Morning Lena. Surgeons in open surgery stand bent over a table for hours, and half of those I talk to have a bad back. I want us to build them a body support: a wheeled machine they stand on and lean into at the table, which takes part of their weight and goes with them while both hands stay on the patient. We'd sell about 40 a year to hospitals. Their own technicians will look after it, so the electrics must be reachable without stripping the machine.

It's for people up to 150 kg. It should take up to 600 N of a leaning trunk, follow it 700 mm forward at up to 0.5 m/s, and hold 250 N under each forearm. Give it at least 300 mm of powered height adjustment, and 80 mm of sideways shift each way at chest height with the base standing still. The step up can be 160 mm at most. Theatres are crowded, so the machine must also move straight sideways along the table. An assistant has to be able to steer it, and the surgeon needs a few commands that don't take a hand. It runs 8 hours without a cable. It must pass 900 mm doors and, empty, 10 mm thresholds; 1.4 m length and 200 kg are the limits. Even with dead batteries the surgeon must get free at once, and one person must be able to push the machine away. It gets wiped with disinfectant and has to pass IEC 60601-1.

Parts and work should stay under 30,000 euros a machine, and all tooling together under 50,000. We have our own workshop for machining, welding and assembly, plus the usual suppliers: castings, forgings, sheet metal, plastics moulding and forming, printing in plastic and metal, gears, heat treatment, coating, upholstery and electronics.

## Design

**What a leaning surgeon does to the base**

I measure x forward from the lifting column's axis and z up from the floor. The worst case is 150 kg leaning out over the patient. I budget 175 kg for the machine, with its centre about 26 mm behind the column. The front axle is at x = 510, so the machine holds itself down with 1,717 N × 0.536 m = 920 N m. If the user's whole 1,472 N acted 860 mm ahead of the column, where the trunk support ends, it would tip with 515 N m. That is safe, provided the heavy parts lie low and behind.

This also settles the battery. Lithium cells would save most of the 21 kg of two gel blocks. At x = -265, though, those 21 kg add 160 N m against tipping, and gel is cheaper.

**Holding a trunk without standing in the way**

A chest rest in front would stand between the surgeon and the wound. A powered boom from behind would need 600 N × 0.7 m = 420 N m at its root. A cord from a mast behind the back, coupled to a vest, needs only 600 N × 25 mm = 15 N m at a drum, so I choose the cord.

A 400 W servo gearmotor gives 650 N at the cord. Moving 600 N at 0.5 m/s takes 300 W. The 30 N m brake holds 1,200 N. The 4 mm braid carries 12 kN, and about half of that at its knots. Paying out 700 mm takes 4.5 turns, and two more stay on the drum while the user is aboard.

The cord runs up inside the mast's spine, a 160 × 40 × 6 aluminium box. At the brake's limit the spine sees 1,200 N × 540 mm over 26 cm³, or 25 MPa, at its upper bolt holes; two loaded pads add 9 MPa, and 6063-T6 yields at about 170. A load pin in the lower pulley measures the pull.

The cord ends in a stud. A funnel and magnets on the vest bring it home, and a sprung gate drops behind its head. A red tab lifts the gate by hand, without power.

**Height, and the lean to one side**

The saddle, mast and arms ride on one bought column. A saddle load of 1,500 N at x = 343 bends it with 515 N m, and a 600 N pull on the cord at full lift with up to 890 N m at its foot. Closed, there is 475 mm for it. Two stages with 300 mm of travel would overlap by at most 150 mm at full height. Three stages keep about 180 mm and give 350 mm of travel. The lift needs about 2.0 kN for user and upper structure, and has 4 kN.

Shifting sideways on the wheels would move the surgeon's feet. A cross slide would need its own guides under the column. I tilt the whole column by 5° to each side about a shaft at z = 80. The 3,000 N self-locking actuator works on a lever of at least 182 mm, which gives 546 N m. At full lift and full tilt, user and structure need about 205 N m with his weight on the saddle.

**Sideways along the table, under a low step**

Two driven wheels with castors would have to turn the machine first, and its corners would sweep a radius of about 0.65 m. Four mecanum wheels run sideways at once. With 150 mm wheels the deck would rise to about 190 mm; with 100 mm wheels it lies at 140 mm.

Four wheels on a stiff frame do not all touch the floor, so the rear pair hangs on a rocker that turns ±0.5° against two rubber buffers. A 10 mm threshold asks up to about 14 N m of each wheel of the empty machine, and the gearmotors peak at 25 N m.

**Forearms and seat**

Two arms swing on tapered roller bearings. At 5° of tilt, a loaded pad pulls its arm aside with 250 N × sin 5° × 0.593 m = 13 N m, and the drive is rated at 18 N m. The arm root sees 34 MPa at its first bolt, even if the tube took nothing; 6061-T6 yields at about 240.

Both arms sit on a carriage behind the mast with its own 200 mm of travel. Two loaded pads put about 2.1 kN on each row of guide blocks, 114 mm apart. The lead screw drive is rated at 1,000 N against some 700 N of load and weight.

The seat is a bicycle saddle on a standard 27.2 mm post. Its 10 mm steel web reaches 33 MPa at the neck under 1,500 N, and less than 60 at full tilt, against 235 for S235.

**Forty a year and a small tooling budget**

Injection moulds for covers of this size do not fit 50,000 euros. Large covers are vacuum-formed ABS on simple forms; the hood, tail cover and hatch share one surface. Forming asks for leaning flanks and round corners. Covers with bosses, pockets and undercuts are printed in PA12, with no tool at all.

The frame is welded from sawn and laser-cut S235, because it is cheap and its weight lies low. Everything above is mostly 6061 aluminium, milled or laser-cut, to keep mass off the top. Shafts, drum and gears are C45. Several pieces serve both sides when turned over. Motors, column, actuator, wheels and guides are bought.

**Power, cables and stopping**

The batteries hold 24 V × 33 Ah = 792 Wh. I assume 60 W on average, so 8 hours take 480 Wh. The charger is a separate unit, so no mains enters the machine. A coiled cable rises inside the column, and a rolling loop beside the spine feeds the carriage.

The stop button has two contacts that drop two contactors, so the brakes close. For pushing with flat batteries, a button under the rear grip puts a small reserve battery on the wheel brakes. It sits on the strap over the main batteries, as under the front shell a technician would have to take off the deck to reach it. The surgeon has two heel paddles, and the assistant has a hand controller on the rear arm.

A pulled machine with nobody aboard is a hazard. At full lift the cord leaves at z = 1,622, so 1,717 N × 0.231 m / 1.622 m = 245 N sideways lifts its wheels. Full tilt hangs some 0.5 kN of upper structure about 0.1 m to that side, which leaves about 215 N. A two-channel mat in the deck senses the user. When both channels find nobody, the winch pulls no more than 100 N, as 200 N would come too close to those 215 N. When only one does, it holds the load and warns, or a failed channel would drop a leaning surgeon.

**Building it and reaching into it**

The frame gets its wheels first, then cradle, column, electrics and covers. Head and winch follow, then the mast, which is built on a bench, then saddle, arms and vest. Three screws free the hatch over the base's drives, fuses, contactors and reserve battery. The front shell draws off forward once the deck is out.

**Check against the brief**

- User of 150 kg: met in saddle bracket and tipping; not shown for the wheels, as his weight at the cord's end, at full lift and tilt, puts about 196 kg on one front wheel rated for 200, which leaves no margin for jolts and asks for a truer load case or a stronger wheel; the bought column's bending, the strength of the bought saddle and post, and the clamp's grip on a raised post are to be tested.
- Trunk 600 N, 700 mm, 0.5 m/s: met by calculation for cord and mast; the winch has only 50 N to spare for friction at pulleys and fairlead, which must be measured and may call for a bigger motor; the column's bending at full lift and the vest's stitched straps are to be tested.
- Forearm 250 N: met at the pad's middle; a load on its end is to be tested.
- Height travel: met, 350 mm.
- Sideways shift: met, 104 mm even at the lowest lift.
- Step: met, about 141 mm over the ribs.
- Straight sideways travel, assistant's steering: met.
- Hands-free commands: met, but only with two switches, one for each heel paddle.
- Eight hours: to be tested; the average power is an estimate.
- Door, length: met, about 800 mm over the pads and 1.21 m.
- Threshold: the skirt clears it by only 2 mm; roller grip is to be tested. It is not for crossing with a user aboard.
- Mass: met at an estimated 175 kg.
- Getting free: missed under full load, else to be tested. With friction of 0.15 on both faces, the gate needs about 180 N under full load, so the surgeon may have to straighten up first. A 4:1 lever at the gate must cut that to 45 N, once its pivot and about 18 mm of pull find room at the catch, and the tab's cord needs a smooth sheath: bare, with friction of 0.25 over half a turn round the shoulder, it would take about 100 N. Trials must show the pull at the tab with the gate's faces dry, and that he can catch himself as it opens. Closed pads leave him a gap of only about 260 mm, and without power the arms' 35 N m clutches, geared 66:18, slip at some 216 N on each pad. They must be set lower, yet hold a tilted pad's 13 N m.
- Pushing without power: to be tested.
- Reachable electrics: met for the base's drives, fuses, contactors and reserve battery, and for the arms' drive behind a housing with four screws, but missed for the base's brake resistor, which lies under the front shell and must move under the hatch, once room and the resistor's heat are worked out; to be tested for the head, whose cover must come out under the arms' carriage.
- Disinfectant and IEC 60601-1: to be tested. The brushed slots in the mast, the open pocket under the rear grip and the vest's cloth are the hard places to clean; they need cover strips, a floor and a wipeable fabric.
- Cost and tooling: not costed; quotes and working hours must be summed before release. Formed and printed covers, shared pieces and bought drives serve them.

One weak spot I can't accept: someone who walks on past the cord's end can still pull on the machine. With the mat empty, the last two turns must run off too and the cord's end slip off an open hook in the drum; it needs a thin spliced loop there, as a knot would jam at the keepers, 1 mm clear of the cord, and whether the loop passes them and the pulleys has to be tried. With dead batteries the winch brake stays shut, so he must pull the red tab before he steps off. He may forget, so the reserve battery must feed the mat, both controller boards and that brake's release too. The model that follows has none of this yet, nor the gate's lever, the tab's sheath, the clutches' lower setting, the resistor's new place, the mast's cover strips, the pocket's floor and the wipeable fabric; all of them must be in before release. Two others stay open. The latch has no sensor; the winch proves it with a 100 N pull, but the outlet must also sense the shut gate. Nothing interlocks cord and arms, so an empty vest can meet closed pads; before it draws in an empty vest, the winch must wait until the arms' encoders show them open.

design.py (build123d, millimetres) builds the pieces and their assembly, and ends with product, the parts list, where each made piece names the folder of its shop programs. Its other words: bodies: what moves as one, the first standing still; joins: how the copies of a body hold; joints: a tree, each at 0 in the pose drawn; after: joints that move first; holds_by: the pair that keeps a setting, or hand, or load; flexible: thin and springy; stops: copies that meet at the end of a range; loops: pins that close a linkage; couples: gears, screws, belts and cables; rolls: how it runs on the floor; springs: their two ends; cables: drawn only; order: each copy with the way it comes from, and how far; show: about six seconds of the product at work; comes_out: pulls right out; along: threaded on before the wire is fixed; bends: pressed aside as the other moves; in_place: wound, tied or threaded where it sits; carries: the load of its use; yearly: how many are made in a year; spec: the ratings, loads, sizes and flows of such a product; aside: pushed off its place meanwhile; drives: what moves each axis; tools: tool points with their payload; unit: two parts of one bought reducer or screw; tolerances: datums, sizes and fits that matter, by piece. Part 1 of 7:

FILE: design.py
"""Surgeon body support: wheeled base, tilting lift column, saddle, side arms and a tether winch with its vest."""

import math
from functools import cache

from build123d import *


# x is forward, y to the user's left; the origin lies on the floor under the column.
CLEARANCE = {3: 3.4, 4: 4.5, 5: 5.5, 6: 6.6, 8: 9, 10: 11}
CAP_HEAD = {3: 5.5, 4: 7, 5: 8.5, 6: 10, 8: 13, 10: 16}
PITCH = {3: 0.5, 4: 0.7, 5: 0.8, 6: 1, 8: 1.25, 10: 1.5}
GRIP, SLIP, GLUE_LINE = 0.01, 0.02, 0.18  # interference of bearing seats; play of keyed shafts; gap at bonded covers
TUBE_PLAY = 0.6  # of plugs in extruded bores; epoxy fills it
WHEEL_BORE, TILT_BORE, DRUM_BORE, SCREW_BORE, PIVOT_BORE = (outside - 2 * GRIP for outside in (52, 52, 42, 30, 47))  # bearings 3205, 6205, 6004, 6200, 32005
WALL, SEAM, LEAN = 3, 1, 3  # covers: wall, gap, and the angle of their flanks
SLOPE, DRILL_POINT, CENTRE_HOLE = math.tan(math.radians(LEAN)), math.tan(math.radians(31)), 2.5

# Plinth
BASE_REAR, BASE_FRONT, BASE_HALF = -610, 590, 280
SKIRT_LOW, SKIRT_TOP, BAND_HALF, BAND_FRONT = 12, 120, 267, 574
SKIRT_REAR, SKIRT_FRONT = -477, 524
LEDGE = [(-560, 166), (-354, 55), (187, 55), (212, 81), (600, 81)]
CORNER_PLATE = (496, 538, 15, 51)
DECK_TOP, DECK_REAR, DECK_LIP, DECK_RIBS, TREAD, TREAD_PITCH = 140, -32, 16, range(160, 550, 32), 50, 80
STUD_Z, SIDE_STUDS, FRONT_STUDS, STUD_COLLAR, STUD_HOLE, STUD_TAP = 130, (436, 520), (-206, -119, 119, 206), 6.4, 9.5, 13

# Frame
CHASSIS_LOW, CHASSIS_TOP, CHASSIS_REAR, CHASSIS_FRONT, CHASSIS_HALF = 120, 125, -567, 560, 255
RAIL, RAIL_WALL, RAIL_Y = 40, 3, 125
BAR_WIDE, BAR_HALF, BAR_Z, BAR_BOLTS, ROCKER_HIGH, ROCKER_GAP, ROCKER_RANGE = 60, 170, 95, 18, 30, 2, 0.5
BUFFER, BUFFER_Y = (30, 11.5), 145  # squeezed by 1.5 between rocker and chassis, 580 N/mm each
CABLE_HOLE, GROMMET, CLIP_HIGH, RAIL_CLIPS, RAIL_CLIP_Z = (-222, 216), 30, 5.5, (-20, 130, 280), 94
OUTRIGGER, GUSSET_Y, GUSSET_THICK = (40, 20, 235), 125, 5  # outrigger: width, height, outer end
BEARER, PANEL_BAR, PANEL_SCREWS, PANEL_SCREW_Z = (30, 12, 145), (5, 20), (-112, -70, 70, 112), 161.5  # bearer: width, height, half length
MAT_THICK, MAT_REAR, MAT_MARGIN, MAT_LEAD = 2, 150, 6, (120, -148.5, 132)  # it senses the user; its lead leaves beside the bearer
DECK_PLATE_TOP, DECK_PLATE_HALF, DECK_PLATE_FRONT = DECK_TOP - WALL - MAT_THICK, 261, 568
DECK_SCREWS = [(x, y) for x in (180, 315, 450) for y in (-175, 175)]
BRACKET_THICK, BRACKET_WIDE, BRACKET_LEG, BRACKET_HOLE, TAIL_BRACKET_HOLE = 4, 30, 26, 21, 58
SKIRT_BRACKETS, BUMPER_BRACKETS, HOOD_BRACKETS, PANEL_BRACKETS = (-342, 60, 380), (-110, 110), (-385, -300), (-222,)

# Wheel units, along their axis from the end of the cross bar
FRONT_AXLE, REAR_AXLE, WHEEL_RADIUS, WHEEL_MIDDLE, WHEEL_SEAT, WHEEL_CIRCLE = 510, -470, 50, 61, 43, 32
BLOCK_THICK, BLOCK_HALF, GEAR_BOLTS, GEAR_PILOT = 34, 31, 22.5, (51.9, 2)
WHEEL_BEARING, WHEEL_BEARING_AT = (25, 52, 20.6), 11.4  # double-row 3205; its pressure centres lie 30 apart
WHEEL_SPACER = (46, GEAR_PILOT[0], WHEEL_BEARING_AT - GEAR_PILOT[1])  # by it the gearmotor's pilot holds the bearing against the block's lip
ROLLERS, ROLLER_RADIUS, ROLLER_HALF, ROLLER_PIN = 8, 10.5, 25, 8
KEYED_BORE, KEY_WIDE, KEY_REACH, JOURNAL = 12, 4, 7.8, 17  # DIN 6885 key 4 x 4
AXLE_PROFILE = [(24, 2.5), (25 + GRIP, 3), (25 + GRIP, 10.1), (23.9, 10.1), (23.9, WHEEL_BEARING_AT), (25 + GRIP, WHEEL_BEARING_AT), (25 + GRIP, 32), (31, 32), (31, 36),
                (44, 36), (44, WHEEL_SEAT), (19.9, WHEEL_SEAT), (19.9, 47.5), (19, 48)]
ROCKER_PIN_PROFILE, ROCKER_PIN_TAPS = [(30, -5), (30, -0.1), (20.04, -0.1), (20.04, 121), (19, 2 * BAR_WIDE + ROCKER_GAP)], (8, 16)
ROCKER_BUSH_PROFILE, ROCKER_BUSH_BORE = [(22, 0.1), (23.04, 0.6), (23.04, BAR_WIDE), (29, BAR_WIDE), (29, BAR_WIDE + ROCKER_GAP - 0.1)], 20.1
STUD_PROFILE = [(4.8, -11), (6, -10.4), (6, -2), (4.6, -2), (4.6, 0), (9, 0), (9, STUD_COLLAR), (13, STUD_COLLAR), (13, 8), (7, 8), (7, 14), (13, 14), (13, 17), (11, 18)]

# Tilting cradle
TILT_Z, TILT_RANGE, TILT_STOP, FOOT_HALF, FOOT_LOW, FOOT_TOP, CHEEK_THICK, EAR_END = 80, 5, 6, 85, 115, 135, 15, 128
FOOT_BOLTS, CHEEK_BOLTS, CRADLE_HOLE, CORD_GRIP = 55, (-30, 30, -70, 70), (-35, -28), 32
CRADLE_DOWEL, CRADLE_DOWEL_SPOTS = (10, 30), [(y, (FOOT_LOW + FOOT_TOP) / 2) for y in (-50, 50)]  # they carry the tilt's torque from the cheeks to the foot
COLUMN_CABLE = 13
FOOT_CABLES = {6: (7, 5), COLUMN_CABLE: (-4, -3)}  # diameter, and place in the cord grip
BULKHEAD_X, BULKHEAD_THICK, BULKHEAD_HALF, BULKHEAD_BOLTS = 111, 25, 100, (-85, -60, 60, 85)
TILT_SHAFT_PROFILE = [(24, -126), (25 + GRIP, -125.5), (25 + GRIP, -BULKHEAD_X), (29.96, -BULKHEAD_X), (29.96, BULKHEAD_X), (25 + GRIP, BULKHEAD_X), (25 + GRIP, 125.5), (24, 126)]
LEVER_PIN, ANCHOR_PIN, ANCHOR_HALF, ANCHOR_BOLTS = (-20, 330), (200, 165), 21, (189, 211)
CLEVIS_WIDE, CLEVIS_LUG, CLEVIS_THROAT, CLEVIS_BOLTS, EYE_BORE = 45, 12, 20, (9, 31), 12
EYE_PIN_PROFILE = [(8.5, -16), (10, -15.2), (10, 0), (EYE_BORE - SLIP, 0), (EYE_BORE - SLIP, CLEVIS_WIDE), (18, CLEVIS_WIDE), (18, CLEVIS_WIDE + 9)]  # ISO 7379

# Lifting column: width, foot and top of each stage
STAGES = [(163, FOOT_TOP, 565), (146, 218, 623), (129, 301, 690)]
STAGE_PLATE, STAGE_CORNER, STAGE_PLAY, WIPER, LIFT_RANGE = 25, 11, 0.2, 6, (-80, 270)  # at its lowest a finger gap of 25 is left over the middle stage
COLUMN_BOLTS, COLUMN_HOLE, SHIELD_RADIUS = (50, 52), (20, -48), 425

# Supply and control
BATTERY, BATTERY_X, BATTERY_PAD, PAD_SQUEEZE, BATTERY_LIP, POLES = (130, 195, 165), -265, 6, 1.5, 22, (-45, 72)
TRAY_X, TRAY_HALF, TRAY_TOP, TRAY_FOOT, SHEET = (-532, -340), 196, 141, 24, 2
TRAY_SCREWS, DRIVE_HOLES, DRIVE_FLANGE = (-460, -360), 119, 4
BASE_DRIVES, BASE_BOARD, FUSE_BOX_AT, CONTACTORS = [(-384, -130), (-384, 0), (-384, 130)], (-484, 0), (-478, 128), [(-480, -92), (-480, -146)]
RESISTOR_AT, FUSE_AT, RESERVE_AT, CONTACTOR_HOLES, FUSE_HOLES = (-120, -185), (BATTERY_X, 0), (BATTERY_X, BATTERY[1] / 2 + 1), 60, 64
BOARD, BOARD_THICK, BOARD_HOLES, SPACER, STANDOFF, CLINCH = (80, 116), 1.6, (35, 53), 6, 4.2, 5.4
BOARD_SOCKETS = {"supply": (-20, -44), "output 1": (-32, -28), "output 2": (-32, -12), "lamp 1": (-32, 4), "lamp 2": (-32, 20), "load pin": (-12, 50), "controller": (12, 50),
                 "input 2": (32, 34), "input 1": (32, 18), "bus": (32, -2), "stop": (32, -26)}
LAMP_BOARD, LAMP_HOLES = (50, 16), 20

# Hood
HOOD_LOW, HOOD_FRONT, HOOD_HALF, HOOD_REAR, PANEL_BACK = 121, 110, 267, -580, 106
HOOD_CROWN, HOOD_SHOULDER, HOOD_REAR_LEAN = 720, 100, 12
REAR_FITTINGS, REAR_FITTING_Z = (-44, 44), 186  # main switch and charging socket
HOOD_RIDGE = [(-680, 128), (-252, 541, 330), (-10, 541, 800), (200, 505)]
SIDE_SEAM = [(-217, 90), (-310, 213, 25), (-205, 326, 380), (140, 468), (140, 90)]
HATCH_LOW, HATCH_FRONT = 236, -212
HATCH_SEAM = [(-700, HATCH_LOW), (-380, HATCH_LOW, 20), (HATCH_FRONT, 354, 20), (HATCH_FRONT, 700), (-700, 700)]
HATCH_SCREW, HATCH_SCREW_LEAN, HATCH_TAB = (-418, 257.7, 250), (9, 12.5), 16
TAIL_LENS, TAIL_LAMP = (128, 230, 212, 260), (-522, 168, 224)
FACET_LOW, FACET_HIGH, FACET_TOP, PANEL_EDGE = ((-38, 267), (110, 160)), ((72, 249), (110, 198)), 470, 170
PANEL_STEP = [(-38, 80), (-38, CHASSIS_TOP + 1.5, 9), (200, CHASSIS_TOP + 1.5), (200, 80)]
OPENING = (-90, 88, -148, 148)
CROWN_PAD, CROWN_STEP, HATCH_LOCK = (-106, 90, 182), 2, (-240, 518, 21)  # lock: x, z and slope of the ridge
PADDLE = [(19, 167, 8), (154, 167, 8), (184, 432, 18), (100, 449, 300), (19, 454, 12)]
PADDLE_BACK, PADDLE_FRONT, PADDLE_STEP, PADDLE_RIBS = 116, 133, 245, (322, 371, 417)
PADDLE_Y, PADDLE_HINGE, PADDLE_SPRING_Z, PADDLE_SEAT, PADDLE_MAGNET_Z, PADDLE_RANGE, HINGE_HALF = 92, (121, 425), 275, 123, 205, 2.9, 24
PADDLE_SPRING, HINGE_SCREWS, HINGE_BORE = (1.4, 15, 6, 37), (16, -11), 3.95  # wire, outside, active coils, free length
SPRING_CUP, CUP_FLOOR = 20, (95, 99)  # at the heel a paddle takes 23 to 36 N; its lower edge travels 13

# Column head and winch
HEAD_PLATE, HEAD_EAR, TERMINALS_AT = (-108, 68, 100), (-42, 22, 232), (-28, -100)
HEAD_HOLE, HEAD_GRIP, HEAD_CABLE = (COLUMN_HOLE[0], -58), 25, (0, 4)  # the column cable rises outside the right cheek, the tether runs inside it; its place in the grip
DOWEL, DOWEL_POSITION, CHEEK_DOWELS, MAST_DOWEL_Z = (6, 20), 0.02, (-54, 7), 735  # position: the zone in which each dowel hole's axis lies
HEAD_UNDER, HEAD_TOP, HEAD_CHEEK_Y, HEAD_CHEEK_THICK, HEAD_CHEEK_TOP, HEAD_CHEEK_BOLTS = STAGES[2][2], 710, 34, 18, 825, (-88, -20, 34)
ROOT_BOLTS, UPPER_BOLT = (700, 770), 812
DRUM_AT, DRUM_FLANGE_BOLTS, DRUM_LEAD, DRUM_GROOVE, CORD, TETHER_RANGE = (-85, 768), 29, 5, (2.3, 2, 60), 4, 700
DRUM_PROFILE = [(19, -37), (20 + GRIP, -36.5), (20 + GRIP, -25), (26, -25), (26, -24), (45, -24), (50, -21.5), (50, 21.5), (45, 24), (26, 24), (26, 25), (20 + GRIP, 25), (20 + GRIP, 36.5), (19, 37)]
PULLEY_RIM, PULLEY_ROOT, GROOVE_RADIUS, GROOVE_FLARE, GROOVE_LIP = 42, 32, 0.55 * CORD, 45, 1  # the cord runs in up to 4.4 degrees off line, and clears the lips by 0.7
PULLEY_PROFILE = [(PULLEY_RIM - 1, -6), (PULLEY_RIM, -5.5), (PULLEY_RIM, 5.5), (PULLEY_RIM - 1, 6)]
PULLEY_BORE = [(22 - GRIP, 6), (22 - GRIP, -3.5), (19, -3.5), (19, -6)]  # bearing 608
CORD_TURNS, CORD_ANCHOR, KNOT_POCKET = 6.5, 3.25, (13, 17)  # two turns stay on the drum; anchor: in turns from its middle; pocket: diameter, depth
DRUM_KEEPERS, KEEPER_RADIUS, PULLEY_KEEPER, FLAG_SCREW = (0, 90, 180, 255), 31, (4, 24), 17.5  # keepers stand 1 clear, so that slack cord stays in its groove
PULLEY_PIN, PULLEY_RADIUS, LOW_PULLEY_Y, LOW_PULLEY_Z, TOP_PULLEY_Z, LUG, LUG_Y, LUG_SCREWS = 8, (PULLEY_ROOT + CORD) / 2, -5, 759, 1334, (36, 12, 16), 12.5, 11.5

# Control arm: x, half width at the rim, ridge height, shoulder radius
HEAD_LOW, HEAD_FRONT, TAIL_END = 678, 106, -476
TAIL_ROWS = [(-560, 104, 1030, 40), (-480, 114, 987, 42), (-407, 124, 948, 45), (-331, 133, 911, 48), (-265, 141, 884, 52), (-199, 147, 867, 56),
             (-133, 150, 859, 58), (-50, 150, 856, 58), (30, 149, 856, 58), (HEAD_FRONT + 14, 148, 856, 58)]
BELLY_KNEE, BELLY_ANGLE, BELLY_LONG, TUBE, TUBE_FRONT, TUBE_LONG, TUBE_BEND = (-120, HEAD_LOW), 31.5, 395, (40, 20, 2), -10, 320, 60
BELLY_SCREWS, TUBE_BOLTS, BELLY_TUBE_SCREWS, BELLY_ELECTRONICS = [(x, y) for x in (-85, 40) for y in (-86, 86)], (-24, -44), (110, 240), (130, 70)
CAP_BRACKET, CAP_BRACKET_HALF, CAP_BRACKET_SCREWS = 3, 82, (300, 324)
RELEASE_AT = (366, 50)  # the brake release lies under the fingers of whoever pushes at the cap
CAP_TIP, CAP_ANGLE, CAP_THICK, CAP_KNOB, CAP_CABLE, CAP_SCREWS = (-524, 903), 22, 18, 38, 92, (70, 72)
BUTTONS = [(-316, 904.4, 23.5), (-284, 891.1, 22)]  # x, z and slope of the ridge
SHOULDER_HALF, SHOULDER_TOP, SHOULDER_SCREWS, SHOULDER_HOLE = 246, 792, [(-30, -222), (10, -222)], (10, 740)
FIXTURE_HOLES = [(-25, 760), (70, 760)]  # under the right shoulder
STOP_AT, PANEL_HOLE = (52, -182), 22.3  # IEC 60947-5-1 mounting hole

# Mast
MAST_REAR, MAST_SEAM, MAST_FRONT, MAST_HALF = 22, 80, 121, 113
MAST_LOW, MAST_REAR_LOW, MAST_TOP = 672, 828, 1721
MAST_LENS, MAST_LAMP = [(-76, 1740), (-56, 1688, 14), (56, 1688, 14), (76, 1740)], (90, 1699)
SPINE_X, SPINE_HALF, SPINE_WALL, SPINE_Z = (68, 108), 80, 6, (HEAD_UNDER - SHEET, 1600)  # it ends level with the belly plate, a finger gap over the middle stage
BAND_SLOT, BAND_FLOOR, BAND_WIDE, BAND_THICK, BAND_SCREWS = (-46, 46, 828, 1280), SPINE_X[1] + WALL + GLUE_LINE, 28, 3, (990, 1250)
PULLEY_SLOT, SPINE_CLIPS, LOOP_X = (14, 56), (960, 1100), (98, 54)
RIBS, RIB_THICK, RIB_SCREWS = (845, 1540), 20, 58
OUTLET_Z, OUTLET_X, OUTLET_SCREWS, OUTLET_WINDOW = TOP_PULLEY_Z + PULLEY_RADIUS, (119.6, 160), 26, 82
OUTLET_LONG, OUTLET_WALL = OUTLET_X[1] - OUTLET_X[0], 4
OUTLET_PROFILE = [(94, 0), (94, 8), (85, 12), (85, OUTLET_LONG - 6), (82, OUTLET_LONG - 2), (75, OUTLET_LONG)]
# A block on the spine bridges the top pulley and carries the fairlead; the outlet is only its cap
OUTLET_BLOCK, OUTLET_POCKET, OUTLET_BOLTS, OUTLET_BOLT_SEAT = (76, OUTLET_X[1] - OUTLET_WALL - SPINE_X[1]), (39, 34), (OUTLET_SCREWS, 16), 39  # width and depth of block and pocket
FAIRLEAD, FAIRLEAD_SEAT = (12, 28, 6), 28.05  # throat, outside, radius of its mouth
OUTLET_BORE = [(OUTLET_WINDOW, 0), (OUTLET_WINDOW, 6), (OUTLET_BLOCK[0] + 1, 9), (OUTLET_BLOCK[0] + 1, OUTLET_LONG - OUTLET_WALL), (FAIRLEAD[1] + 0.4, OUTLET_LONG - OUTLET_WALL), (FAIRLEAD[1] + 0.4, OUTLET_LONG)]

# Saddle; the post is the 27.2 of bicycles, in a 1 1/4 inch tube; the rails are 7 thick and 44 apart
POST_X, POST, POST_INSERTED, NOSE_X, BRACKET_TOP, SADDLE_RAIL_Z = 343, 27.2, 130, 418, 746, 814
SEAT_TUBE, SEAT_TUBE_Z, SEAT_SLIT, ROOT_PLATE, WEB_THICK = (31.75, 2.1), (590, 781), (2.5, 32), (10, 54, 682, 784), 10
SADDLE_RAIL, SADDLE_RAIL_Y, RAIL_CLAMP_SCREWS = 7, 22, [(-25, 0), (25, 0)]
BRACKET_SCREWS = [(200, 705), (295, 680)]

# Side support slide
SLIDE_Z, SIDE_RANGE, GUIDE_Y, GUIDE_HALF, GUIDE_HOLES = 1117, (-40, 160), 48, 195, range(-180, 181, 60)  # size 20 profile rail; at its lowest a hand gap of 100 is left
GUIDE_X, GUIDE_Z, HALF_STROKE = SPINE_X[0] + 1, SLIDE_Z + sum(SIDE_RANGE) / 2, (SIDE_RANGE[1] - SIDE_RANGE[0]) / 2  # the rails lie in milled seats
RUNNER_Z, RUNNER_HIGH, RUNNER_HALF, RUNNER_HOLES, CARRIAGE_THICK, LEG_THICK, LEG_HALF, LEG_BOLTS = 57, 30, 38, (16, 18), 10, 16, 53, 40
SCREW_X, SCREW_LEAD, NUT_SCREWS, HANGER_Z, HANGER_SCREWS, SCREW_BEARING_Z = 51, 4, 15, (1390, 1435), 25, 1400
SWITCH_Y, SWITCH_HIGH = 18, 20  # the carriage passes 6 over the heads of their screws
WEB_X, WEB_HALF, BEAM_Z, BEAM_THICK, BEAM_REAR, BEAM_SCREWS = (-33, -13), 217, (1061, 1172), 8, -90, (-200, -140, -75, 75, 140, 200)
HOUSING_SCREWS, BEAM_COVER_SCREW, BEAM_COVER_END, CARRIAGE_HOLE = (-62, 100), (-62, 175), 128, (-GUIDE_Y, 1130)
BEAM_COVER_PLAY, BEAM_COVER_SEAT, BEAM_COVER_RETURN = 0.5, (12, 16), 16  # over plates and pivot pins; top and foot of a screw's seat; how far the rear wall runs round the corner

# Side arms: x and y run from the pivot; outward is -y, as on the right arm
PIVOT_X, PIVOT_Y, SWING = -54, 265, 45
ARM_LOW, ARM_RIDGE, ARM_TOP, ARM_HALF, ARM_END = 1045, 1122, 1171, 42, 546
ELBOW_SPLIT = [(93, 1000), (93, 1063), (147, 1075, 60), (147, 1160, 15), (156, 1200), (700, 1200), (700, 1000)]
WAVE = [(60, ARM_RIDGE - 1), (330, ARM_RIDGE - 1, 250), (425, 1090, 80), (520, 1128), (600, 1128), (600, 1000), (60, 1000)]
NOSE_SEAM = [(493, 1200), (493, 1118), (510, 1062), (600, 1062), (600, 1200)]
CHIN_X = 468  # the lower shell is bonded from two lengths
RECESS_REAR, RECESS_FLOOR, KNOB_AT, KNOB_HOLE, KEYS = 375, 1127, (437, -10), 40, (-42, 42)
ELBOW_Z, ELBOW_GAP, ELBOW_SCOOP, WAVE_SCOOP, HOUSING_SEAM = (1063, ARM_TOP - 1), 4, (72, 36), 37, -34  # scoops: where it starts along the arm; their floors from its middle
ROOT_Z, ROOT_RADIUS, SECTOR_BORE, SECTOR_CIRCLE, SECTOR_THICK, SECTOR_SPAN = (1064, 1149), 35, 45, 58.5, 16, (13.5, 26.5)  # span: in tooth pitches
MODULE, SECTOR_TEETH, PINION_TEETH, BACKLASH = 1.5, 66, 18, 0.1
SWING_STOP, SWING_ENDS, SECTOR_DOWELS = (10, 38, 128), (-2, SWING + 2), (-20, 20)  # stop pin: diameter, radius, angle
# A shutter in the elbow slides behind a guard on the web, both round the pivot, so that the gears stay shut in and no gap closes
SHUTTER, SHUTTER_END, GUARD_START, GUARD_THICK, GUARD_GAP, GUARD_SCREWS, ROOT_NECK = MODULE * (SECTOR_TEETH + 2) / 2, 63.5, 14.5, 2.5, 1, (165, 205), 10  # outer radius, and two angles
ELBOW_LIP, CHIN_FLOOR = (27.5, 36), (534, 1050)  # the lip's span, and the front edge of the floor: both end in a land of 1.8
PINION_Y, SWING_SCREWS = MODULE * (SECTOR_TEETH + PINION_TEETH) / 2, [(y, z) for y in (190, 207) for z in (1090, 1135)]
ARM_TUBE, ARM_TUBE_WALL, ARM_TUBE_X, ARM_TUBE_Z = 40, 4, (60, 524), 1086
SPIGOT_BOLTS, SHELL_SCREWS, FORK_BOLTS = (76, 104), (136, 200, 350), (482, 508)
PIVOT_SPIGOT, PIVOT_NUT, CONE_WIDE, CUP_WIDE = 20, (24, 1.5), 15, 11.5  # 32005 to ISO 355
PIVOT_PIN_PROFILE = [(19, -BEAM_THICK), (PIVOT_SPIGOT + 2 * GRIP, -7.5), (PIVOT_SPIGOT + 2 * GRIP, 0), (32, 0), (32, 3), (25 + GRIP, 3), (25 + GRIP, 18), (25 - SLIP, 18.5), (25 - SLIP, 85),
                     (21.5, 85), (21.5, 88), (PIVOT_NUT[0], 88), (PIVOT_NUT[0], 102.5), (21.5, 104), (21.5, 110.5), (PIVOT_SPIGOT - SLIP, 110.5), (PIVOT_SPIGOT - SLIP, 118.5), (19, 119)]
PAD_HINGE, PAD_CENTRE, PAD_YAW, PAD_LEAN, PAD_TILT = (549, 1075), (593, 1126), 9, 28, 90
PAD_BRACKET_WIDE, PAD_SEAT, PAD_SCREWS, OUTER_FORK, INNER_FORK, PAD_STOP, PAD_STOP_BORE, PAD_PIVOT_HOLE = 38, -20, (-10, 10), 6, 8, (13.5, 6), 5.97, 8.4
INDEX_PIN, INDEX_THREAD, INDEX_RADIUS, INDEX_ANGLE, INDEX_STEP, INDEX_STROKE = 8, (12, 1.5), 24, 35, 30, 8  # a sprung plunger locks each pad

# Vest
VEST_X, VEST_PLATE, YOKE_THICK, FOAM, FACING, WEBBING = 187, 6, 5, 5, 5, 2
# The cord is knotted in a stud. A funnel on the vest finds it within 13, magnets draw it home, and a sprung gate drops behind its head
COUPLING_NECK, COUPLING_HEAD, COUPLING_KNOT, FUNNEL, CATCH_FACE, CATCH_MAGNETS, COUPLING_SCREWS = 18, 26, (13, 4), 8, 2, 56, (27, (-24, 4, 32))
GATE_Z, GATE_LIP, GATE_HALF, GATE_ENDS, GATE_BITE, GATE_TRAVEL, GATE_SPRING_X, GATE_SEAT = (13, 26.8), 3, 18, (-22, 28), 4, 4.6, 11, 18
GATE_SPRING = (0.6, 6, 8, 20)  # wire, outside, active coils, free length
GATE_OVERTRAVEL = 1  # of the head past the lip, when the stud is home; the gate's float takes 0.2 of it
HEAD_BACK = GATE_Z[0] + GATE_LIP + GATE_OVERTRAVEL
COUPLING_PROFILE = [(10, -12), (11.8, -11), (11.8, -3.5), (18.8, 0), (64, 0), (64, CATCH_FACE), (COUPLING_HEAD, CATCH_FACE), (COUPLING_HEAD, GATE_Z[0] - 0.2), (COUPLING_NECK, GATE_Z[0] - 0.2),
                    (COUPLING_NECK, HEAD_BACK), (COUPLING_HEAD, HEAD_BACK), (COUPLING_HEAD, HEAD_BACK + 1), (16, 26)]
VEST_TOP, VEST_FACE = 1456, VEST_X + VEST_PLATE
VEST_PATH = [(VEST_X, VEST_TOP), (VEST_X, 1092, 50), (VEST_X + 18, 991)]
STRAP_Y, STRAP_WIDE, STRAP_FRONT, STRAP_KNEE, STRAP_SLOPE, STRAP_END, CHEST_Z, STITCH_HOLE = 78, 62, 300, 1250, 48, 70, 1296, 3.4
CHEST_WEB, SHOULDER_WEB, BELT_WEB, BUCKLE_THICK, BUCKLE_BAR, BUCKLE_SPAN, LADDER_SPAN = 20, 25, 38, 6, 5.4, 43, 30  # spans: from bar to bar
# Each strap that carries the user ends in a loop round metal, box-stitched over one and a half widths: through slots in the plate, or round a bar behind it
WEBBING_SLOT, TOP_SLOT, LOW_SLOTS, LOOP_LAP, LAYER_GAP = (SHOULDER_WEB + 2, 6), 1436, (1127, 1147), 1.5, 0.1
STRAP_BAR, STRAP_BAR_Z, LOAD_ANCHOR = (8, 76), (1272, 1312), (26, 1282)  # bar: thickness, half length
BELT_PATH, BELT_WIDE, BELT_BUCKLE = [(-182, 180), (-182, 40, 60), (-152, 0, 35), (152, 0, 35), (182, 40, 60), (182, 180)], 88, 190
BELT_GRIP, BELT_FOLD, BELT_KEEPER = 17, 22, 110  # each buckle half is an adjuster; 250 of each folded tail pays out, for girths of 730 to 1230


# ---------------------------------------------------------------- features
ADD, CUT, KEEP = Mode.ADD, Mode.SUBTRACT, Mode.INTERSECT
FAR = 2000
ORIGIN = [(0, 0)]


def across(axis, at):
    """The sketch plane square to an axis. Its two coordinates are y, z for X; x, z for Y; x, y for Z."""
    return {"X": Plane.YZ.offset(at), "Y": Plane.XZ.offset(-at), "Z": Plane.XY.offset(at)}[axis]


def polar(length, angle, centre=(0, 0)):
    return centre[0] + length * math.cos(math.radians(angle)), centre[1] + length * math.sin(math.radians(angle))


def ring_of(count, circle, first=0, centre=(0, 0)):
    return [polar(circle / 2, first + 360 * k / count, centre) for k in range(count)]


def grid(us, vs):
    return [(u, v) for u in us for v in vs]


def both(size, middle=0):
    return middle - size, middle + size


def oblong(u0, u1, v0, v1, radius=0):
    return [(u0, v0, radius), (u1, v0, radius), (u1, v1, radius), (u0, v1, radius)]


def with_mirror(corners, index=1):
    """One half of an outline, closed by its mirror image in coordinate `index`."""
    return [*corners, *((*c[:index], -c[index], *c[index + 1:]) for c in corners[::-1] if c[index])]


def outline(corners, inset=0):
    """A sketch through corners (u, v) or (u, v, radius), moved inward by inset."""
    points = [Vector(*c[:2]) for c in corners]
    ways = [(b - a).normalized() for a, b in zip(points, points[1:] + points[:1])]
    hand = math.copysign(1, sum(a.cross(b).Z for a, b in zip(points, points[1:] + points[:1])))
    stations = []
    for k, point in enumerate(points):
        into, out = ways[k - 1], ways[k]
        bend = math.atan2(into.cross(out).Z, into.dot(out))
        point = point + Vector(0, 0, hand).cross(into + out) * inset / (1 + into.dot(out))
        radius = corners[k][2] if len(corners[k]) > 2 else 0
        if radius:
            radius = max(radius - inset * hand * math.copysign(1, bend), 0.5)
            leg = radius * abs(math.tan(bend / 2))
            crown = point + (out - into).normalized() * radius * (1 / math.cos(bend / 2) - 1)
            stations.append((point - into * leg, crown, point + out * leg))
        else:
            stations.append((point,))
    with BuildSketch() as sketch:
        with BuildLine():
            for here, ahead in zip(stations, stations[1:] + stations[:1]):
                if len(here) == 3:
                    ThreePointArc(*here)
                if (ahead[0] - here[-1]).length > 1e-4:
                    Line(here[-1], ahead[0])
        make_face()
    return sketch.face()


def arc_band(inner, outer, first, last):
    """A sketch between two radii and two angles."""
    with BuildSketch() as band:
        with BuildLine():
            for radius in (inner, outer):
                CenterArc((0, 0), radius, first, last - first)
            for angle in (first, last):
                Line(polar(inner, angle), polar(outer, angle))
        make_face()
    return band.face()


def pad(axis, start, end, corners, mode=ADD, inset=0):
    """Extrudes an outline along an axis."""
    face = corners if isinstance(corners, Face) else outline(corners, inset)
    extrude(across(axis, start) * face, amount=end - start, dir=getattr(Axis, axis).direction, mode=mode)


def blend(axis, stations, mode=ADD, ruled=True):
    """Lofts through (place on the axis, sketch) stations."""
    loft([across(axis, at) * face for at, face in stations], ruled=ruled, mode=mode)


def block(x0, x1, y0, y1, z0, z1, mode=ADD):
    with Locations(((x0 + x1) / 2, (y0 + y1) / 2, (z0 + z1) / 2)):
        Box(abs(x1 - x0), abs(y1 - y0), abs(z1 - z0), mode=mode)


def rod(axis, start, end, diameter, spots=ORIGIN, mode=ADD):
    with Locations(across(axis, (start + end) / 2)), Locations(*[tuple(s) for s in spots]):
        Cylinder(diameter / 2, abs(end - start), mode=mode)


def hole(axis, start, end, diameter, spots=ORIGIN):
    rod(axis, start, end, diameter, spots, CUT)


def turned(axis, profile, spots=ORIGIN, mode=ADD):
    """Revolves a profile of (diameter, place on the axis[, radius]) corners at each spot."""
    face = Plane.XZ * outline([(c[0] / 2, -c[1] if axis == "Y" else c[1], *c[2:]) for c in profile])
    with Locations(across(axis, 0)), Locations(*[tuple(s) for s in spots]):
        add(Solid.revolve(face, 360, Axis.Z), mode=mode)


def counterbore(axis, face, floor, end, thread, spots):
    hole(axis, face, end, CLEARANCE[thread], spots)
    hole(axis, face, floor, CAP_HEAD[thread] + 2, spots)


def lead_in(axis, face, into, diameter, spots=ORIGIN, size=0.5):
    """Chamfers the mouth of a bore; into is +1 or -1 along the axis."""
    turned(axis, [(0, face), (diameter + 2 * size, face), (diameter, face + into * size), (0, face + into * size)], spots, CUT)


def hollow(skin, wall):
    """Adds a skin and takes out the same skin one wall further in."""
    add(skin(0))
    add(skin(wall), mode=CUT)


def mirrored(part):
    with BuildPart() as image:
        add(mirror(part, Plane.XZ, mode=Mode.PRIVATE))
    return image.part


def facing(at, way, turn=0):
    """A place whose z points along way: "+X" to "-Z", or a vector."""
    if isinstance(way, str):
        way = getattr(Axis, way[1]).direction * (1 if way[0] == "+" else -1)
    way = Vector(way).normalized()
    side = Vector(0, 1, 0) if abs(way.X) > 0.99 else Vector(1, 0, 0)
    return Location(Plane(at, x_dir=side - way * side.dot(way), z_dir=way)) * Rot(Z=turn)


def spot(axis, at, uv):
    return tuple(across(axis, at).from_local_coords(tuple(uv)))


def pattern(way, at, spots):
    """Places for screws whose heads look along way and bear at that coordinate."""
    return [facing(spot(way[1], at, s), way) for s in spots]


def countersunk(axis, face, end, thread, spots):
    """A hole for an ISO 10642 screw."""
    into, rim, bore = math.copysign(1, end - face), 2.24 * thread, CLEARANCE[thread]
    turned(axis, [(0, face), (rim, face), (bore, face + into * (rim - bore) / 2), (bore, end), (0, end)], spots, CUT)


def shaft(profile, bore=0):
    """Revolves an outer profile about z."""
    turned("Z", [(bore, profile[0][1]), *profile, (bore, profile[-1][1])])


def tapped_shaft(profile, thread, deep):
    shaft(profile)
    for face, into in ((profile[0][1], deep), (profile[-1][1], -deep)):
        hole("Z", face, face + into, thread)


def centre_hole(face, into):
    turned("Z", [(0, face), (2 * CENTRE_HOLE * math.tan(math.radians(30)), face), (0, face + into * CENTRE_HOLE)], mode=CUT)


def offset_path(path, gap):
    """A bent sheet's path, moved toward its top side; the radii stay those of the moved line."""
    points = [Vector(*c[:2]) for c in path]
    ways = [(b - a).normalized() for a, b in zip(points, points[1:])]
    moved = []
    for corner, point, into, out in zip(path, points, ways[:1] + ways, ways + ways[-1:]):
        point = point + Vector(0, 0, 1).cross(into + out) * gap / (1 + into.dot(out))
        moved.append((point.X, point.Y, *(r - gap * math.copysign(1, into.cross(out).Z) for r in corner[2:])))
    return moved


def fold(path, thickness, start, end):
    """A bent sheet from y = start to end. path: corners (x, z[, inside radius]) of its underside."""
    points = [Vector(*c[:2]) for c in path]
    turns = [0, *((b - a).cross(c - b).Z for a, b, c in zip(points, points[1:], points[2:])), 0]
    under = [(*c[:2], *(r + thickness * (turn > 0) for r in c[2:])) for c, turn in zip(path, turns)]
    pad("Y", start, end, [*under, *offset_path(under, thickness)[::-1]])


def cut_teeth(teeth, start, end, first=0, last=360):
    """Cuts involute gaps between two angles; a tooth stands on the x axis."""
    pitch = MODULE * teeth / 2
    base, root = pitch * math.cos(math.radians(20)), pitch - 1.25 * MODULE

    def involute(radius):
        angle = math.acos(min(1, base / radius))
        return math.degrees(math.tan(angle) - angle)

    low = max(base, root)
    radii = [low + (pitch + 1.2 * MODULE - low) * k / 5 for k in range(6)]
    halves = [90 / teeth + math.degrees(BACKLASH / 2 / pitch) + involute(r) - involute(pitch) for r in radii]
    with BuildSketch() as gap:
        with BuildLine():
            for hand in (1, -1):
                Spline([polar(r, hand * half) for r, half in zip(radii, halves)])
                if low > root:
                    Line(polar(low, hand * halves[0]), polar(root, hand * halves[0]))
            Line(polar(root, halves[0]), polar(root, -halves[0]))
            Line(polar(radii[-1], halves[-1]), polar(radii[-1], -halves[-1]))
        make_face()
    angles = [a for k in range(teeth) if first < (a := (k + 0.5) * 360 / teeth) < last]
    extrude([Pos(Z=start) * Rot(Z=a) * gap.face() for a in angles], amount=end - start, dir=(0, 0, 1), mode=CUT)


def keyed_hole(start, end):
    hole("Z", start, end, KEYED_BORE)
    block(0, KEY_REACH, *both(KEY_WIDE / 2), start, end, CUT)


def on_flank(side):
    """The place of a hatch screw on the hood's flank, z outward."""
    x, y, z = HATCH_SCREW
    return Pos(x, side * y, z) * Rot(Z=side * HATCH_SCREW_LEAN[0]) * Rot(X=side * (HATCH_SCREW_LEAN[1] - 90))


# ---------------------------------------------------------------- outer bodies; inset moves a body's faces inward
@cache
def skirt_skin(inset):
    reach = BASE_HALF - BAND_HALF + WALL

    def ledge(rise):
        return outline([(LEDGE[0][0], -100), *LEDGE, (LEDGE[-1][0], -100)], inset * math.sqrt(2) - rise)

    with BuildPart() as skin:
        blend("Y", [(-BASE_HALF + reach, ledge(reach - 4)), (-BASE_HALF, ledge(-4))])
        block(-FAR, FAR, -BASE_HALF + inset, 0, -FAR, FAR, KEEP)
        pad("X", LEDGE[0][0], LEDGE[-1][0], [(-BAND_HALF + inset + (z - SKIRT_TOP) * SLOPE, z) for z in (-20, 160)] + [(-240, 160), (-240, -20)])
        block(SKIRT_REAR - 30, SKIRT_FRONT + 30, -FAR, 0, -10, 150, KEEP)
    return skin.part


@cache
def front_bumper_skin(inset):
    ledge, kink = LEDGE[-1][1] - 4, inset * math.tan(math.radians(20))

    def plan(z, front, half, radius, at):
        back = (z - at) * SLOPE
        return z, outline(oblong(SKIRT_FRONT - 70, front - back, back - half, half - back, radius - back), inset)

    lower, upper = (BASE_FRONT + 2, BASE_HALF, 50, SKIRT_LOW), (BAND_FRONT, BAND_HALF, 42, SKIRT_TOP)
    with BuildPart() as skin:
        blend("Z", [plan(0, *lower), plan(ledge - kink, *lower), plan(ledge + 13 - kink, *upper), plan(SKIRT_TOP + 10, *upper)])
    return skin.part


@cache
def rear_bumper_skin(inset):
    def plan(z):
        back = (z - SKIRT_LOW) * SLOPE
        return z, outline(oblong(BASE_REAR + back, SKIRT_REAR + 100, back - BASE_HALF - 2, BASE_HALF + 2 - back, 50 - back), inset)

    with BuildPart() as skin:
        blend("Z", [plan(0), plan(200)])
        pad("Y", -FAR, FAR, [(-700, -50), (-700, 158), (-530, 158, 80), (-340, 52), (-340, -50)], KEEP, inset)
        fillet([e for e in skin.edges() if e.bounding_box().min.Z > 30 and e.center().X < -380], 10 - inset)
    return skin.part


def facet_plan(height, inset):
    """The hood's plan at a height: its front corners are cut by facets that narrow upward."""
    share = (height - HOOD_LOW) / (FACET_TOP - HOOD_LOW)
    (x0, y0), (x1, y1) = ([a + (b - a) * share for a, b in zip(low, high)] for low, high in zip(FACET_LOW, FACET_HIGH))
    return outline(with_mirror([(-800, 400), (x0 - (x1 - x0) * (400 - y0) / (y0 - y1), 400), (x1 + 10, y1 - 10 * (y0 - y1) / (x1 - x0))]), inset)


def hood_plan(height, inset):
    rise = height - HOOD_LOW
    rear, half = HOOD_REAR + rise * math.tan(math.radians(HOOD_REAR_LEAN)), HOOD_HALF - rise * SLOPE
    return outline(with_mirror([(rear, half, 125), (170, half)]), inset)


@cache
def dome_skin(inset):
    with BuildPart() as skin:
        with BuildLine(Plane.XZ) as ridge:
            FilletPolyline(*[p[:2] for p in HOOD_RIDGE], radius=[p[2] for p in HOOD_RIDGE[1:-1]])
        path = ridge.wire()
        along = path % 0
        start = Plane(path @ 0, x_dir=(0, 1, 0), z_dir=along)
        with BuildSketch(start) as crown:
            with Locations((0, -HOOD_CROWN)):
                Circle(HOOD_CROWN - inset)
            Rectangle(640, 600, mode=KEEP)
        sweep(crown.sketch, path)
        pad("Y", -300, 300, [(-560, 60), (-200, 380), (190, 380), (190, 60)])
        blend("Z", [(100, hood_plan(100, inset)), (600, hood_plan(600, inset))], KEEP)
        fillet([e for e in skin.edges() if e.bounding_box().min.Z > 150 and e.center().X < 169 and (abs(e.center().Y) > 150 or e.center().X < -480)], HOOD_SHOULDER - inset)
    return skin.part


def crown_pad(inset):
    """The raised field round the column's opening."""
    (rear, front, half), (knee, ridge, radius), (toe, low) = CROWN_PAD, *HOOD_RIDGE[2:]
    top, hub, fall = ridge + CROWN_STEP, ridge - HOOD_CROWN, math.degrees(math.atan2(ridge - low, toe - knee))
    nose, spread = polar(front - knee, -fall, (knee, top)), math.degrees(math.asin(half / HOOD_CROWN))
    edge = polar(top - hub, 90 - spread, (0, hub))
    profile = outline([(rear, 480), polar(16, 200, (rear, top)), (rear, top), (knee, top, radius), nose, polar(12, -22 - fall, nose), (front - 10, 480)], inset)
    with BuildPart() as field:
        revolve(Plane.XZ * profile, Axis((0, 0, hub), (1, 0, 0)))
        blend("X", [(x, outline(with_mirror([(half, 440), polar(22, -26 - spread, (edge[0], edge[1] - drop)), polar(-90, -26 - spread, (edge[0], edge[1] - drop))], 0), inset))
                    for x, drop in ((rear - 20, 0), (knee - 40, 0), (knee + 20, 4), (front + 20, top - nose[1] + 3))], KEEP, ruled=False)
    return field.part


@cache
def hood_skin(inset):
    def plan(out):
        (x0, y0), (x1, y1) = FACET_HIGH
        return outline(with_mirror([(-800, 400), (x0 - (x1 - x0) * (400 - y0) / (y0 - y1), 400), (x1 + 2, y1 - 2 * (y0 - y1) / (x1 - x0), 40)]), inset - out)

    with BuildPart() as skin:
        add(dome_skin(inset))
        blend("Z", [(90, plan(13)), (610, plan(-5))], KEEP)
        rim = [e for e in skin.edges() if e.bounding_box().min.X > 40 and e.bounding_box().max.Z > 400 and e.bounding_box().min.Z > 110]
        fillet(rim, 14 - inset)
        add(crown_pad(inset))
    return skin.part


@cache
def flank_skin(inset):
    with BuildPart() as skin:
        add(dome_skin(inset))
        blend("Z", [(90, facet_plan(90, inset)), (560, facet_plan(560, inset))], KEEP)
        fillet([e for e in skin.edges() if e.bounding_box().size.Z > 200 and -50 < e.center().X < 80 and abs(e.center().Y) > 240], 20 - inset)
    return skin.part


@cache
def deck_skin(inset):
    kink = inset * math.tan(math.radians(22))

    def lip(out):
        (x0, y0), (x1, y1) = FACET_LOW
        return outline(with_mirror([(x0 - 40, y0 + 29), (x1 + 1, y1 + 3, 12)]), inset - out)

    def plan(out):
        return outline(oblong(DECK_REAR - 100, BAND_FRONT, -BAND_HALF, BAND_HALF, 42), inset - out)

    with BuildPart() as tread:
        blend("Z", [(z, outline(oblong(*both(half), *both(TREAD / 2 + half)))) for z, half in ((-1, 6), (0.5, 1))])
    with BuildPart() as skin:
        blend("Z", [(110, plan(1)), (DECK_TOP - inset, plan(-0.5))])
        fillet(skin.edges().group_by(Axis.Z)[-1], 5 - inset)
        with BuildPart():
            blend("Z", [(DECK_TOP - 4 - kink, lip(DECK_LIP + 5)), (DECK_TOP + DECK_LIP + 4 - kink, lip(-3))])
            blend("Z", [(110, plan(-3.5)), (170, plan(-6))], KEEP)
        with Locations(*[(x, TREAD_PITCH * (k - (2 if row % 2 else 2.5)), DECK_TOP - inset) for row, x in enumerate(DECK_RIBS) for k in range(6 - row % 2)]):
            add(tread.part)
    return skin.part


@cache
def tail_skin(inset):
    stations = []
    for k, (x, half, ridge, radius) in enumerate(TAIL_ROWS):
        a, b = TAIL_ROWS[max(k - 1, 0)], TAIL_ROWS[min(k + 1, len(TAIL_ROWS) - 1)]
        top = ridge + 1 - inset * (math.hypot(1, (b[2] - a[2]) / (b[0] - a[0])) - 1)
        lean = (top - 660) * math.tan(math.radians(4))
        stations.append((x, outline(with_mirror([(half, 660 - inset), (half - lean, top - half * 0.08, radius), (0, top, 2.2 * half)], 0), inset)))
    with BuildPart() as skin:
        blend("X", stations, ruled=False)
    return skin.part


def cap_line(depth):
    """A line in the side view, so far under the face of the control arm's cap."""
    tip = polar(depth, CAP_ANGLE - 90, CAP_TIP)
    return polar(-100, CAP_ANGLE, tip), polar(500, CAP_ANGLE, tip)


def belly_line(rise=0):
    """The control arm's lower edge in the side view, from its tip to the mast."""
    knee = (BELLY_KNEE[0] + rise * math.tan(math.radians(BELLY_ANGLE / 2)), BELLY_KNEE[1] + rise)
    return [polar(620, 180 - BELLY_ANGLE, knee), (*knee, 70 - rise), (200, knee[1])]

@cache
def shoulder_skin(inset):
    with BuildPart() as skin:
        pad("Y", -FAR, 0, [(-64, 600), (-52, SHOULDER_TOP, 62), (200, SHOULDER_TOP), (200, 600)], inset=inset)
        blend("Z", [(z, outline([(-100, -100), (-100, -half), (84, -half, 30), (HEAD_FRONT + 11, -100)], inset)) for z, half in ((640, SHOULDER_HALF + 5), (800, SHOULDER_HALF - 8))], KEEP)
        rim = [e for e in skin.edges() if e.center().Y < -120 and e.bounding_box().max.Z > 720 and (e.bounding_box().min.Z > 700 or e.center().X < -40)]
        fillet([e for e in rim if e.bounding_box().size.Y < 100 or e.center().X > 50], 7 - inset)
    return skin.part


@cache
def bracket_skin(inset):
    def plan(root, nose, tip):
        return outline(with_mirror([(100, root), (tip, nose, nose - 6)]), inset)

    with BuildPart() as skin:
        blend("Z", [(530, plan(66, 32, NOSE_X - 36)), (800, plan(82, 40, NOSE_X + 8))])
        pad("Y", -FAR, FAR, [(90, 690), (135, 642, 30), (300, 553, 40), (500, 553), (500, BRACKET_TOP - 32), (POST_X + 34, BRACKET_TOP, 30), (184, BRACKET_TOP, 14), (90, 812)], KEEP, inset)
        fillet([e for e in skin.edges() if e.center().X > 105 and e.bounding_box().size.Z < 150 and e.bounding_box().size.Y < 70 and (abs(e.center().Y) > 5 or e.center().X > 370)], 7 - inset)
        for side in (1, -1):
            blend("Y", [(side * (y - inset), outline([(60, 500), (60, top), (front - 14, top - 6, 26), (front, 500)], -inset)) for y, top, front in ((40, 628, 292), (90, 690, 352))], CUT)
    return skin.part


def mast_section(inset, front=MAST_FRONT, rear=MAST_REAR):
    return outline(with_mirror([(rear, 76, 14), (rear + 19, MAST_HALF - 5, 10), (MAST_SEAM, MAST_HALF), (front - 9, MAST_HALF - 4, 9), (front + 1, 0, 600)]), inset)


@cache
def mast_skin(inset):
    with BuildPart() as skin:
        blend("Z", [(z, mast_section(inset, front, rear)) for z, front, rear in ((640, MAST_FRONT, MAST_REAR), (1560, MAST_FRONT, MAST_REAR), (1650, MAST_FRONT - 4, MAST_REAR + 3), (1760, MAST_FRONT - 20, MAST_REAR + 9))])
        for x0, x1, z0, z1 in ((0, 160, MAST_TOP - 50, MAST_TOP + 50), (0, 160, MAST_TOP + 6, MAST_TOP - 6)):
            drop = inset * (math.hypot(1, (z1 - z0) / (x1 - x0)) - 1)
            blend("X", [(x, outline(with_mirror([(200, 600), (200, z - 44 - drop), (0, z + 9 - drop, 280)], 0), inset)) for x, z in ((x0, z0), (x1, z1))], KEEP)
        fillet([e for e in skin.edges() if e.bounding_box().min.Z > 1660 and e.center().X > MAST_SEAM + 8], 5 - inset)
        y0, y1, z0, z1 = BAND_SLOT
        blend("X", [(x - inset, outline(oblong(y0, y1, z0, z1, 22), size - inset * 0.4)) for x, size in ((BAND_FLOOR, 8), (BAND_FLOOR + 12, -4))], CUT)
    return skin.part


def arm_section(inset, half=ARM_HALF, low=ARM_LOW, top=ARM_TOP, inner=ARM_HALF):
    return outline([(-half + 6, low, 9), (inner - 3, low, 9), (inner, ARM_RIDGE), (inner - 2, top, 10), (-half + 4, top, 10), (-half, ARM_RIDGE)], inset)


@cache
def arm_skin(inset):
    with BuildPart() as skin:
        blend("X", [(x, arm_section(inset, half, inner=inner)) for x, half, inner in ((60, ARM_HALF, 38), (330, ARM_HALF, 38), (420, ARM_HALF + 4, 44), (480, ARM_HALF, 44), (ARM_END + 10, 33, 33))])
        pad("Y", -FAR, FAR, [(0, 1000), (460, 1000), (ARM_END, 1056, 12), (ARM_END - 8, 1085), (ARM_END + 4, 1140, 20), (ARM_END - 40, 1185), (0, 1185)], KEEP, inset)
        blend("Z", [(z, outline([(RECESS_REAR - out, -80), (RECESS_REAR - out, 24, 26), (500 + out, 24, 26), (530 + out, -80)], -inset)) for z, out in ((RECESS_FLOOR - inset, 0), (1200, 6))], CUT)
        blend("Y", [(inset - y, outline(WAVE, under - inset / 4)) for y, under in ((ARM_HALF + 5, 1), (WAVE_SCOOP, 22))], CUT)
    return skin.part


@cache
def elbow_skin(inset):
    def plan(radius):
        return outline([(200, -radius), (200, 38), (-radius, 38, 37), (-radius, -radius, radius - 1)], inset)

    def scoop(floor):
        return outline([(ELBOW_SCOOP[0] - 10, -ARM_HALF - 8), (ELBOW_SCOOP[0] + 12, -floor, 12), (220, -floor), (220, -ARM_HALF - 8)], -inset)

    with BuildPart() as skin:
        blend("Z", [(ELBOW_Z[0] + inset, plan(ARM_HALF - 3)), (ARM_RIDGE, plan(ARM_HALF + 1)), (ARM_TOP - 8 - inset / 2, plan(ARM_HALF - 2)), (ELBOW_Z[1] - inset, plan(ARM_HALF - 4))])
        blend("Z", [(z, scoop(floor)) for z, floor in ((1000, ELBOW_SCOOP[1] - 2), (ARM_RIDGE - 14 + inset / 4, ELBOW_SCOOP[1]), (ARM_RIDGE + 2 + inset / 4, ARM_HALF + 3))], CUT)
    return skin.part


@cache
def housing_skin(inset):
    def section(half, high, radius):
        return outline(with_mirror([(0, SLIDE_Z - high - 8, 2 * half), (half, SLIDE_Z - high + 10, radius), (half, SLIDE_Z + high - 12, radius), (0, SLIDE_Z + 1.24 * high, 2 * half)], 0), inset)

    with BuildPart() as skin:
        blend("X", [(-174 + inset, section(70, 60, 14)), (-158 + inset * 0.8, section(108, 98, 14)), (-14 - inset / 4, section(146, 111, 12)), (MAST_REAR - 2 - inset, section(118, 108, 14))])
    return skin.part


@cache
def pad_skin():
    def section(half, high):
        radius = min(half - 12, high * 0.5)
        return outline([(9 - half, -14, 4), (half - 9, -14, 4), (half, 0), (half - 3, high, radius), (3 - half, high, radius), (-half, 0)])

    rows = [(-133, 25, 27), (-127, 31, 33), (-110, 36, 37), (-60, 40, 40), (0, 42, 41)]
    with BuildPart() as skin:
        blend("Y", [(y, section(half, high)) for y, half, high in with_mirror(rows, 0)], ruled=False)
    return skin.part


# ---------------------------------------------------------------- standard parts
def hex_socket(top, size, depth):
    pad("Z", top - depth, top, ring_of(6, size / math.cos(math.radians(30))), CUT)


@cache
def make_screw(standard, d, length):
    tip = [(0, -length), (0.8 * d, -length), (d, 0.1 * d - length)]
    heads = {"ISO4762": [(d, 0), (CAP_HEAD.get(d, 0), 0), (CAP_HEAD.get(d, 0), 0.9 * d), (CAP_HEAD.get(d, 0) - 0.2 * d, d)],
             "ISO7380": [(d, 0), (1.9 * d - (d > 5) * 0.15 * d, 0), (1.75 * d, 0.25 * d), (0.9 * d, 0.55 * d)],
             "ISO10642": [(d, -0.62 * d), (2.24 * d, 0)], "ISO4026": [(d, 0)],
             "TAPPING": [(d, 0), (1.9 * d, 0), (1.9 * d, 0.5 * d), (1.3 * d, 0.8 * d)]}
    top = heads[standard][-1][1]
    with BuildPart() as screw:
        turned("Z", [*tip, *heads[standard], (0, top)])
        hex_socket(top, {"ISO4762": 0.8, "ISO4026": 0.5}.get(standard, 0.6) * d, 0.4 * d)
    return screw.part


@cache
def make_ring(bore, outside, width):
    with BuildPart() as ring:
        rod("Z", 0, width, outside)
        hole("Z", 0, width, bore)
    return ring.part


def make_inner_ring(bore, outside, width):
    return make_ring(bore, round(bore + 0.32 * (outside - bore), 1), width)


def make_outer_ring(bore, outside, width):
    return make_ring(round(bore + 0.32 * (outside - bore) + 0.6, 1), outside, width)


@cache
def make_insert():
    with BuildPart() as insert:
        rod("Z", -6, 0, 5)
        hole("Z", -6, 0, 4)
    return insert.part


@cache
def make_clinch_nut():
    with BuildPart() as nut:
        shaft([(CLINCH, -0.9), (CLINCH, 0), (7.9, 0), (7.9, 2)], 4)
    return nut.part


def make_grommet():
    with BuildPart() as grommet:
        shaft([(GROMMET + 3, CHASSIS_LOW - 2), (GROMMET + 3, CHASSIS_LOW), (GROMMET, CHASSIS_LOW), (GROMMET, CHASSIS_TOP), (GROMMET + 6, CHASSIS_TOP), (GROMMET + 6, CHASSIS_TOP + 2)], GROMMET - 7)
    return grommet.part


def make_cord_grip(seat, cables):
    with BuildPart() as grip:
        shaft([(seat - 2, -12), (seat + 0.8, -10), (seat + 0.8, 0), (seat + 4, 0), (seat + 4, 2)])
        for diameter, at in cables:
            hole("Z", -12, 2, diameter, [at])
    return grip.part


def make_cable_clip():
    """The cable runs along x."""
    with BuildPart() as clip:
        pad("Z", 0, 1.5, oblong(-8, 8, -8, 8, 2))
        pad("X", -4, 4, [(-5, 0), (5, 0), (5, CLIP_HIGH + 5, 4.5), (-5, CLIP_HIGH + 5, 4.5)])
        hole("X", -8, 8, 7.2, [(0, CLIP_HIGH)])
    return clip.part


@cache
def make_nut(thread, flats, high):
    with BuildPart() as nut:
        pad("Z", 0, high, ring_of(6, flats / math.cos(math.radians(30))))
        hole("Z", 0, high, thread)
    return nut.part


def make_lock_nut():
    with BuildPart() as nut:
        add(make_nut(10, 16, 8.4))
        shaft([(15, 8.4), (12.8, 11.4)], 10)
    return nut.part


@cache
def make_pin(diameter, length):
    with BuildPart() as pin:
        shaft([(0.8 * diameter, 0), (diameter, 0.1 * diameter), (diameter, length - 0.1 * diameter), (0.8 * diameter, length)])
    return pin.part


@cache
def make_clip(groove, outside, thick):
    with BuildPart() as clip:
        add(make_ring(groove, outside, thick))
        block(0, outside, *both(0.3 * groove), 0, thick, CUT)
    return clip.part
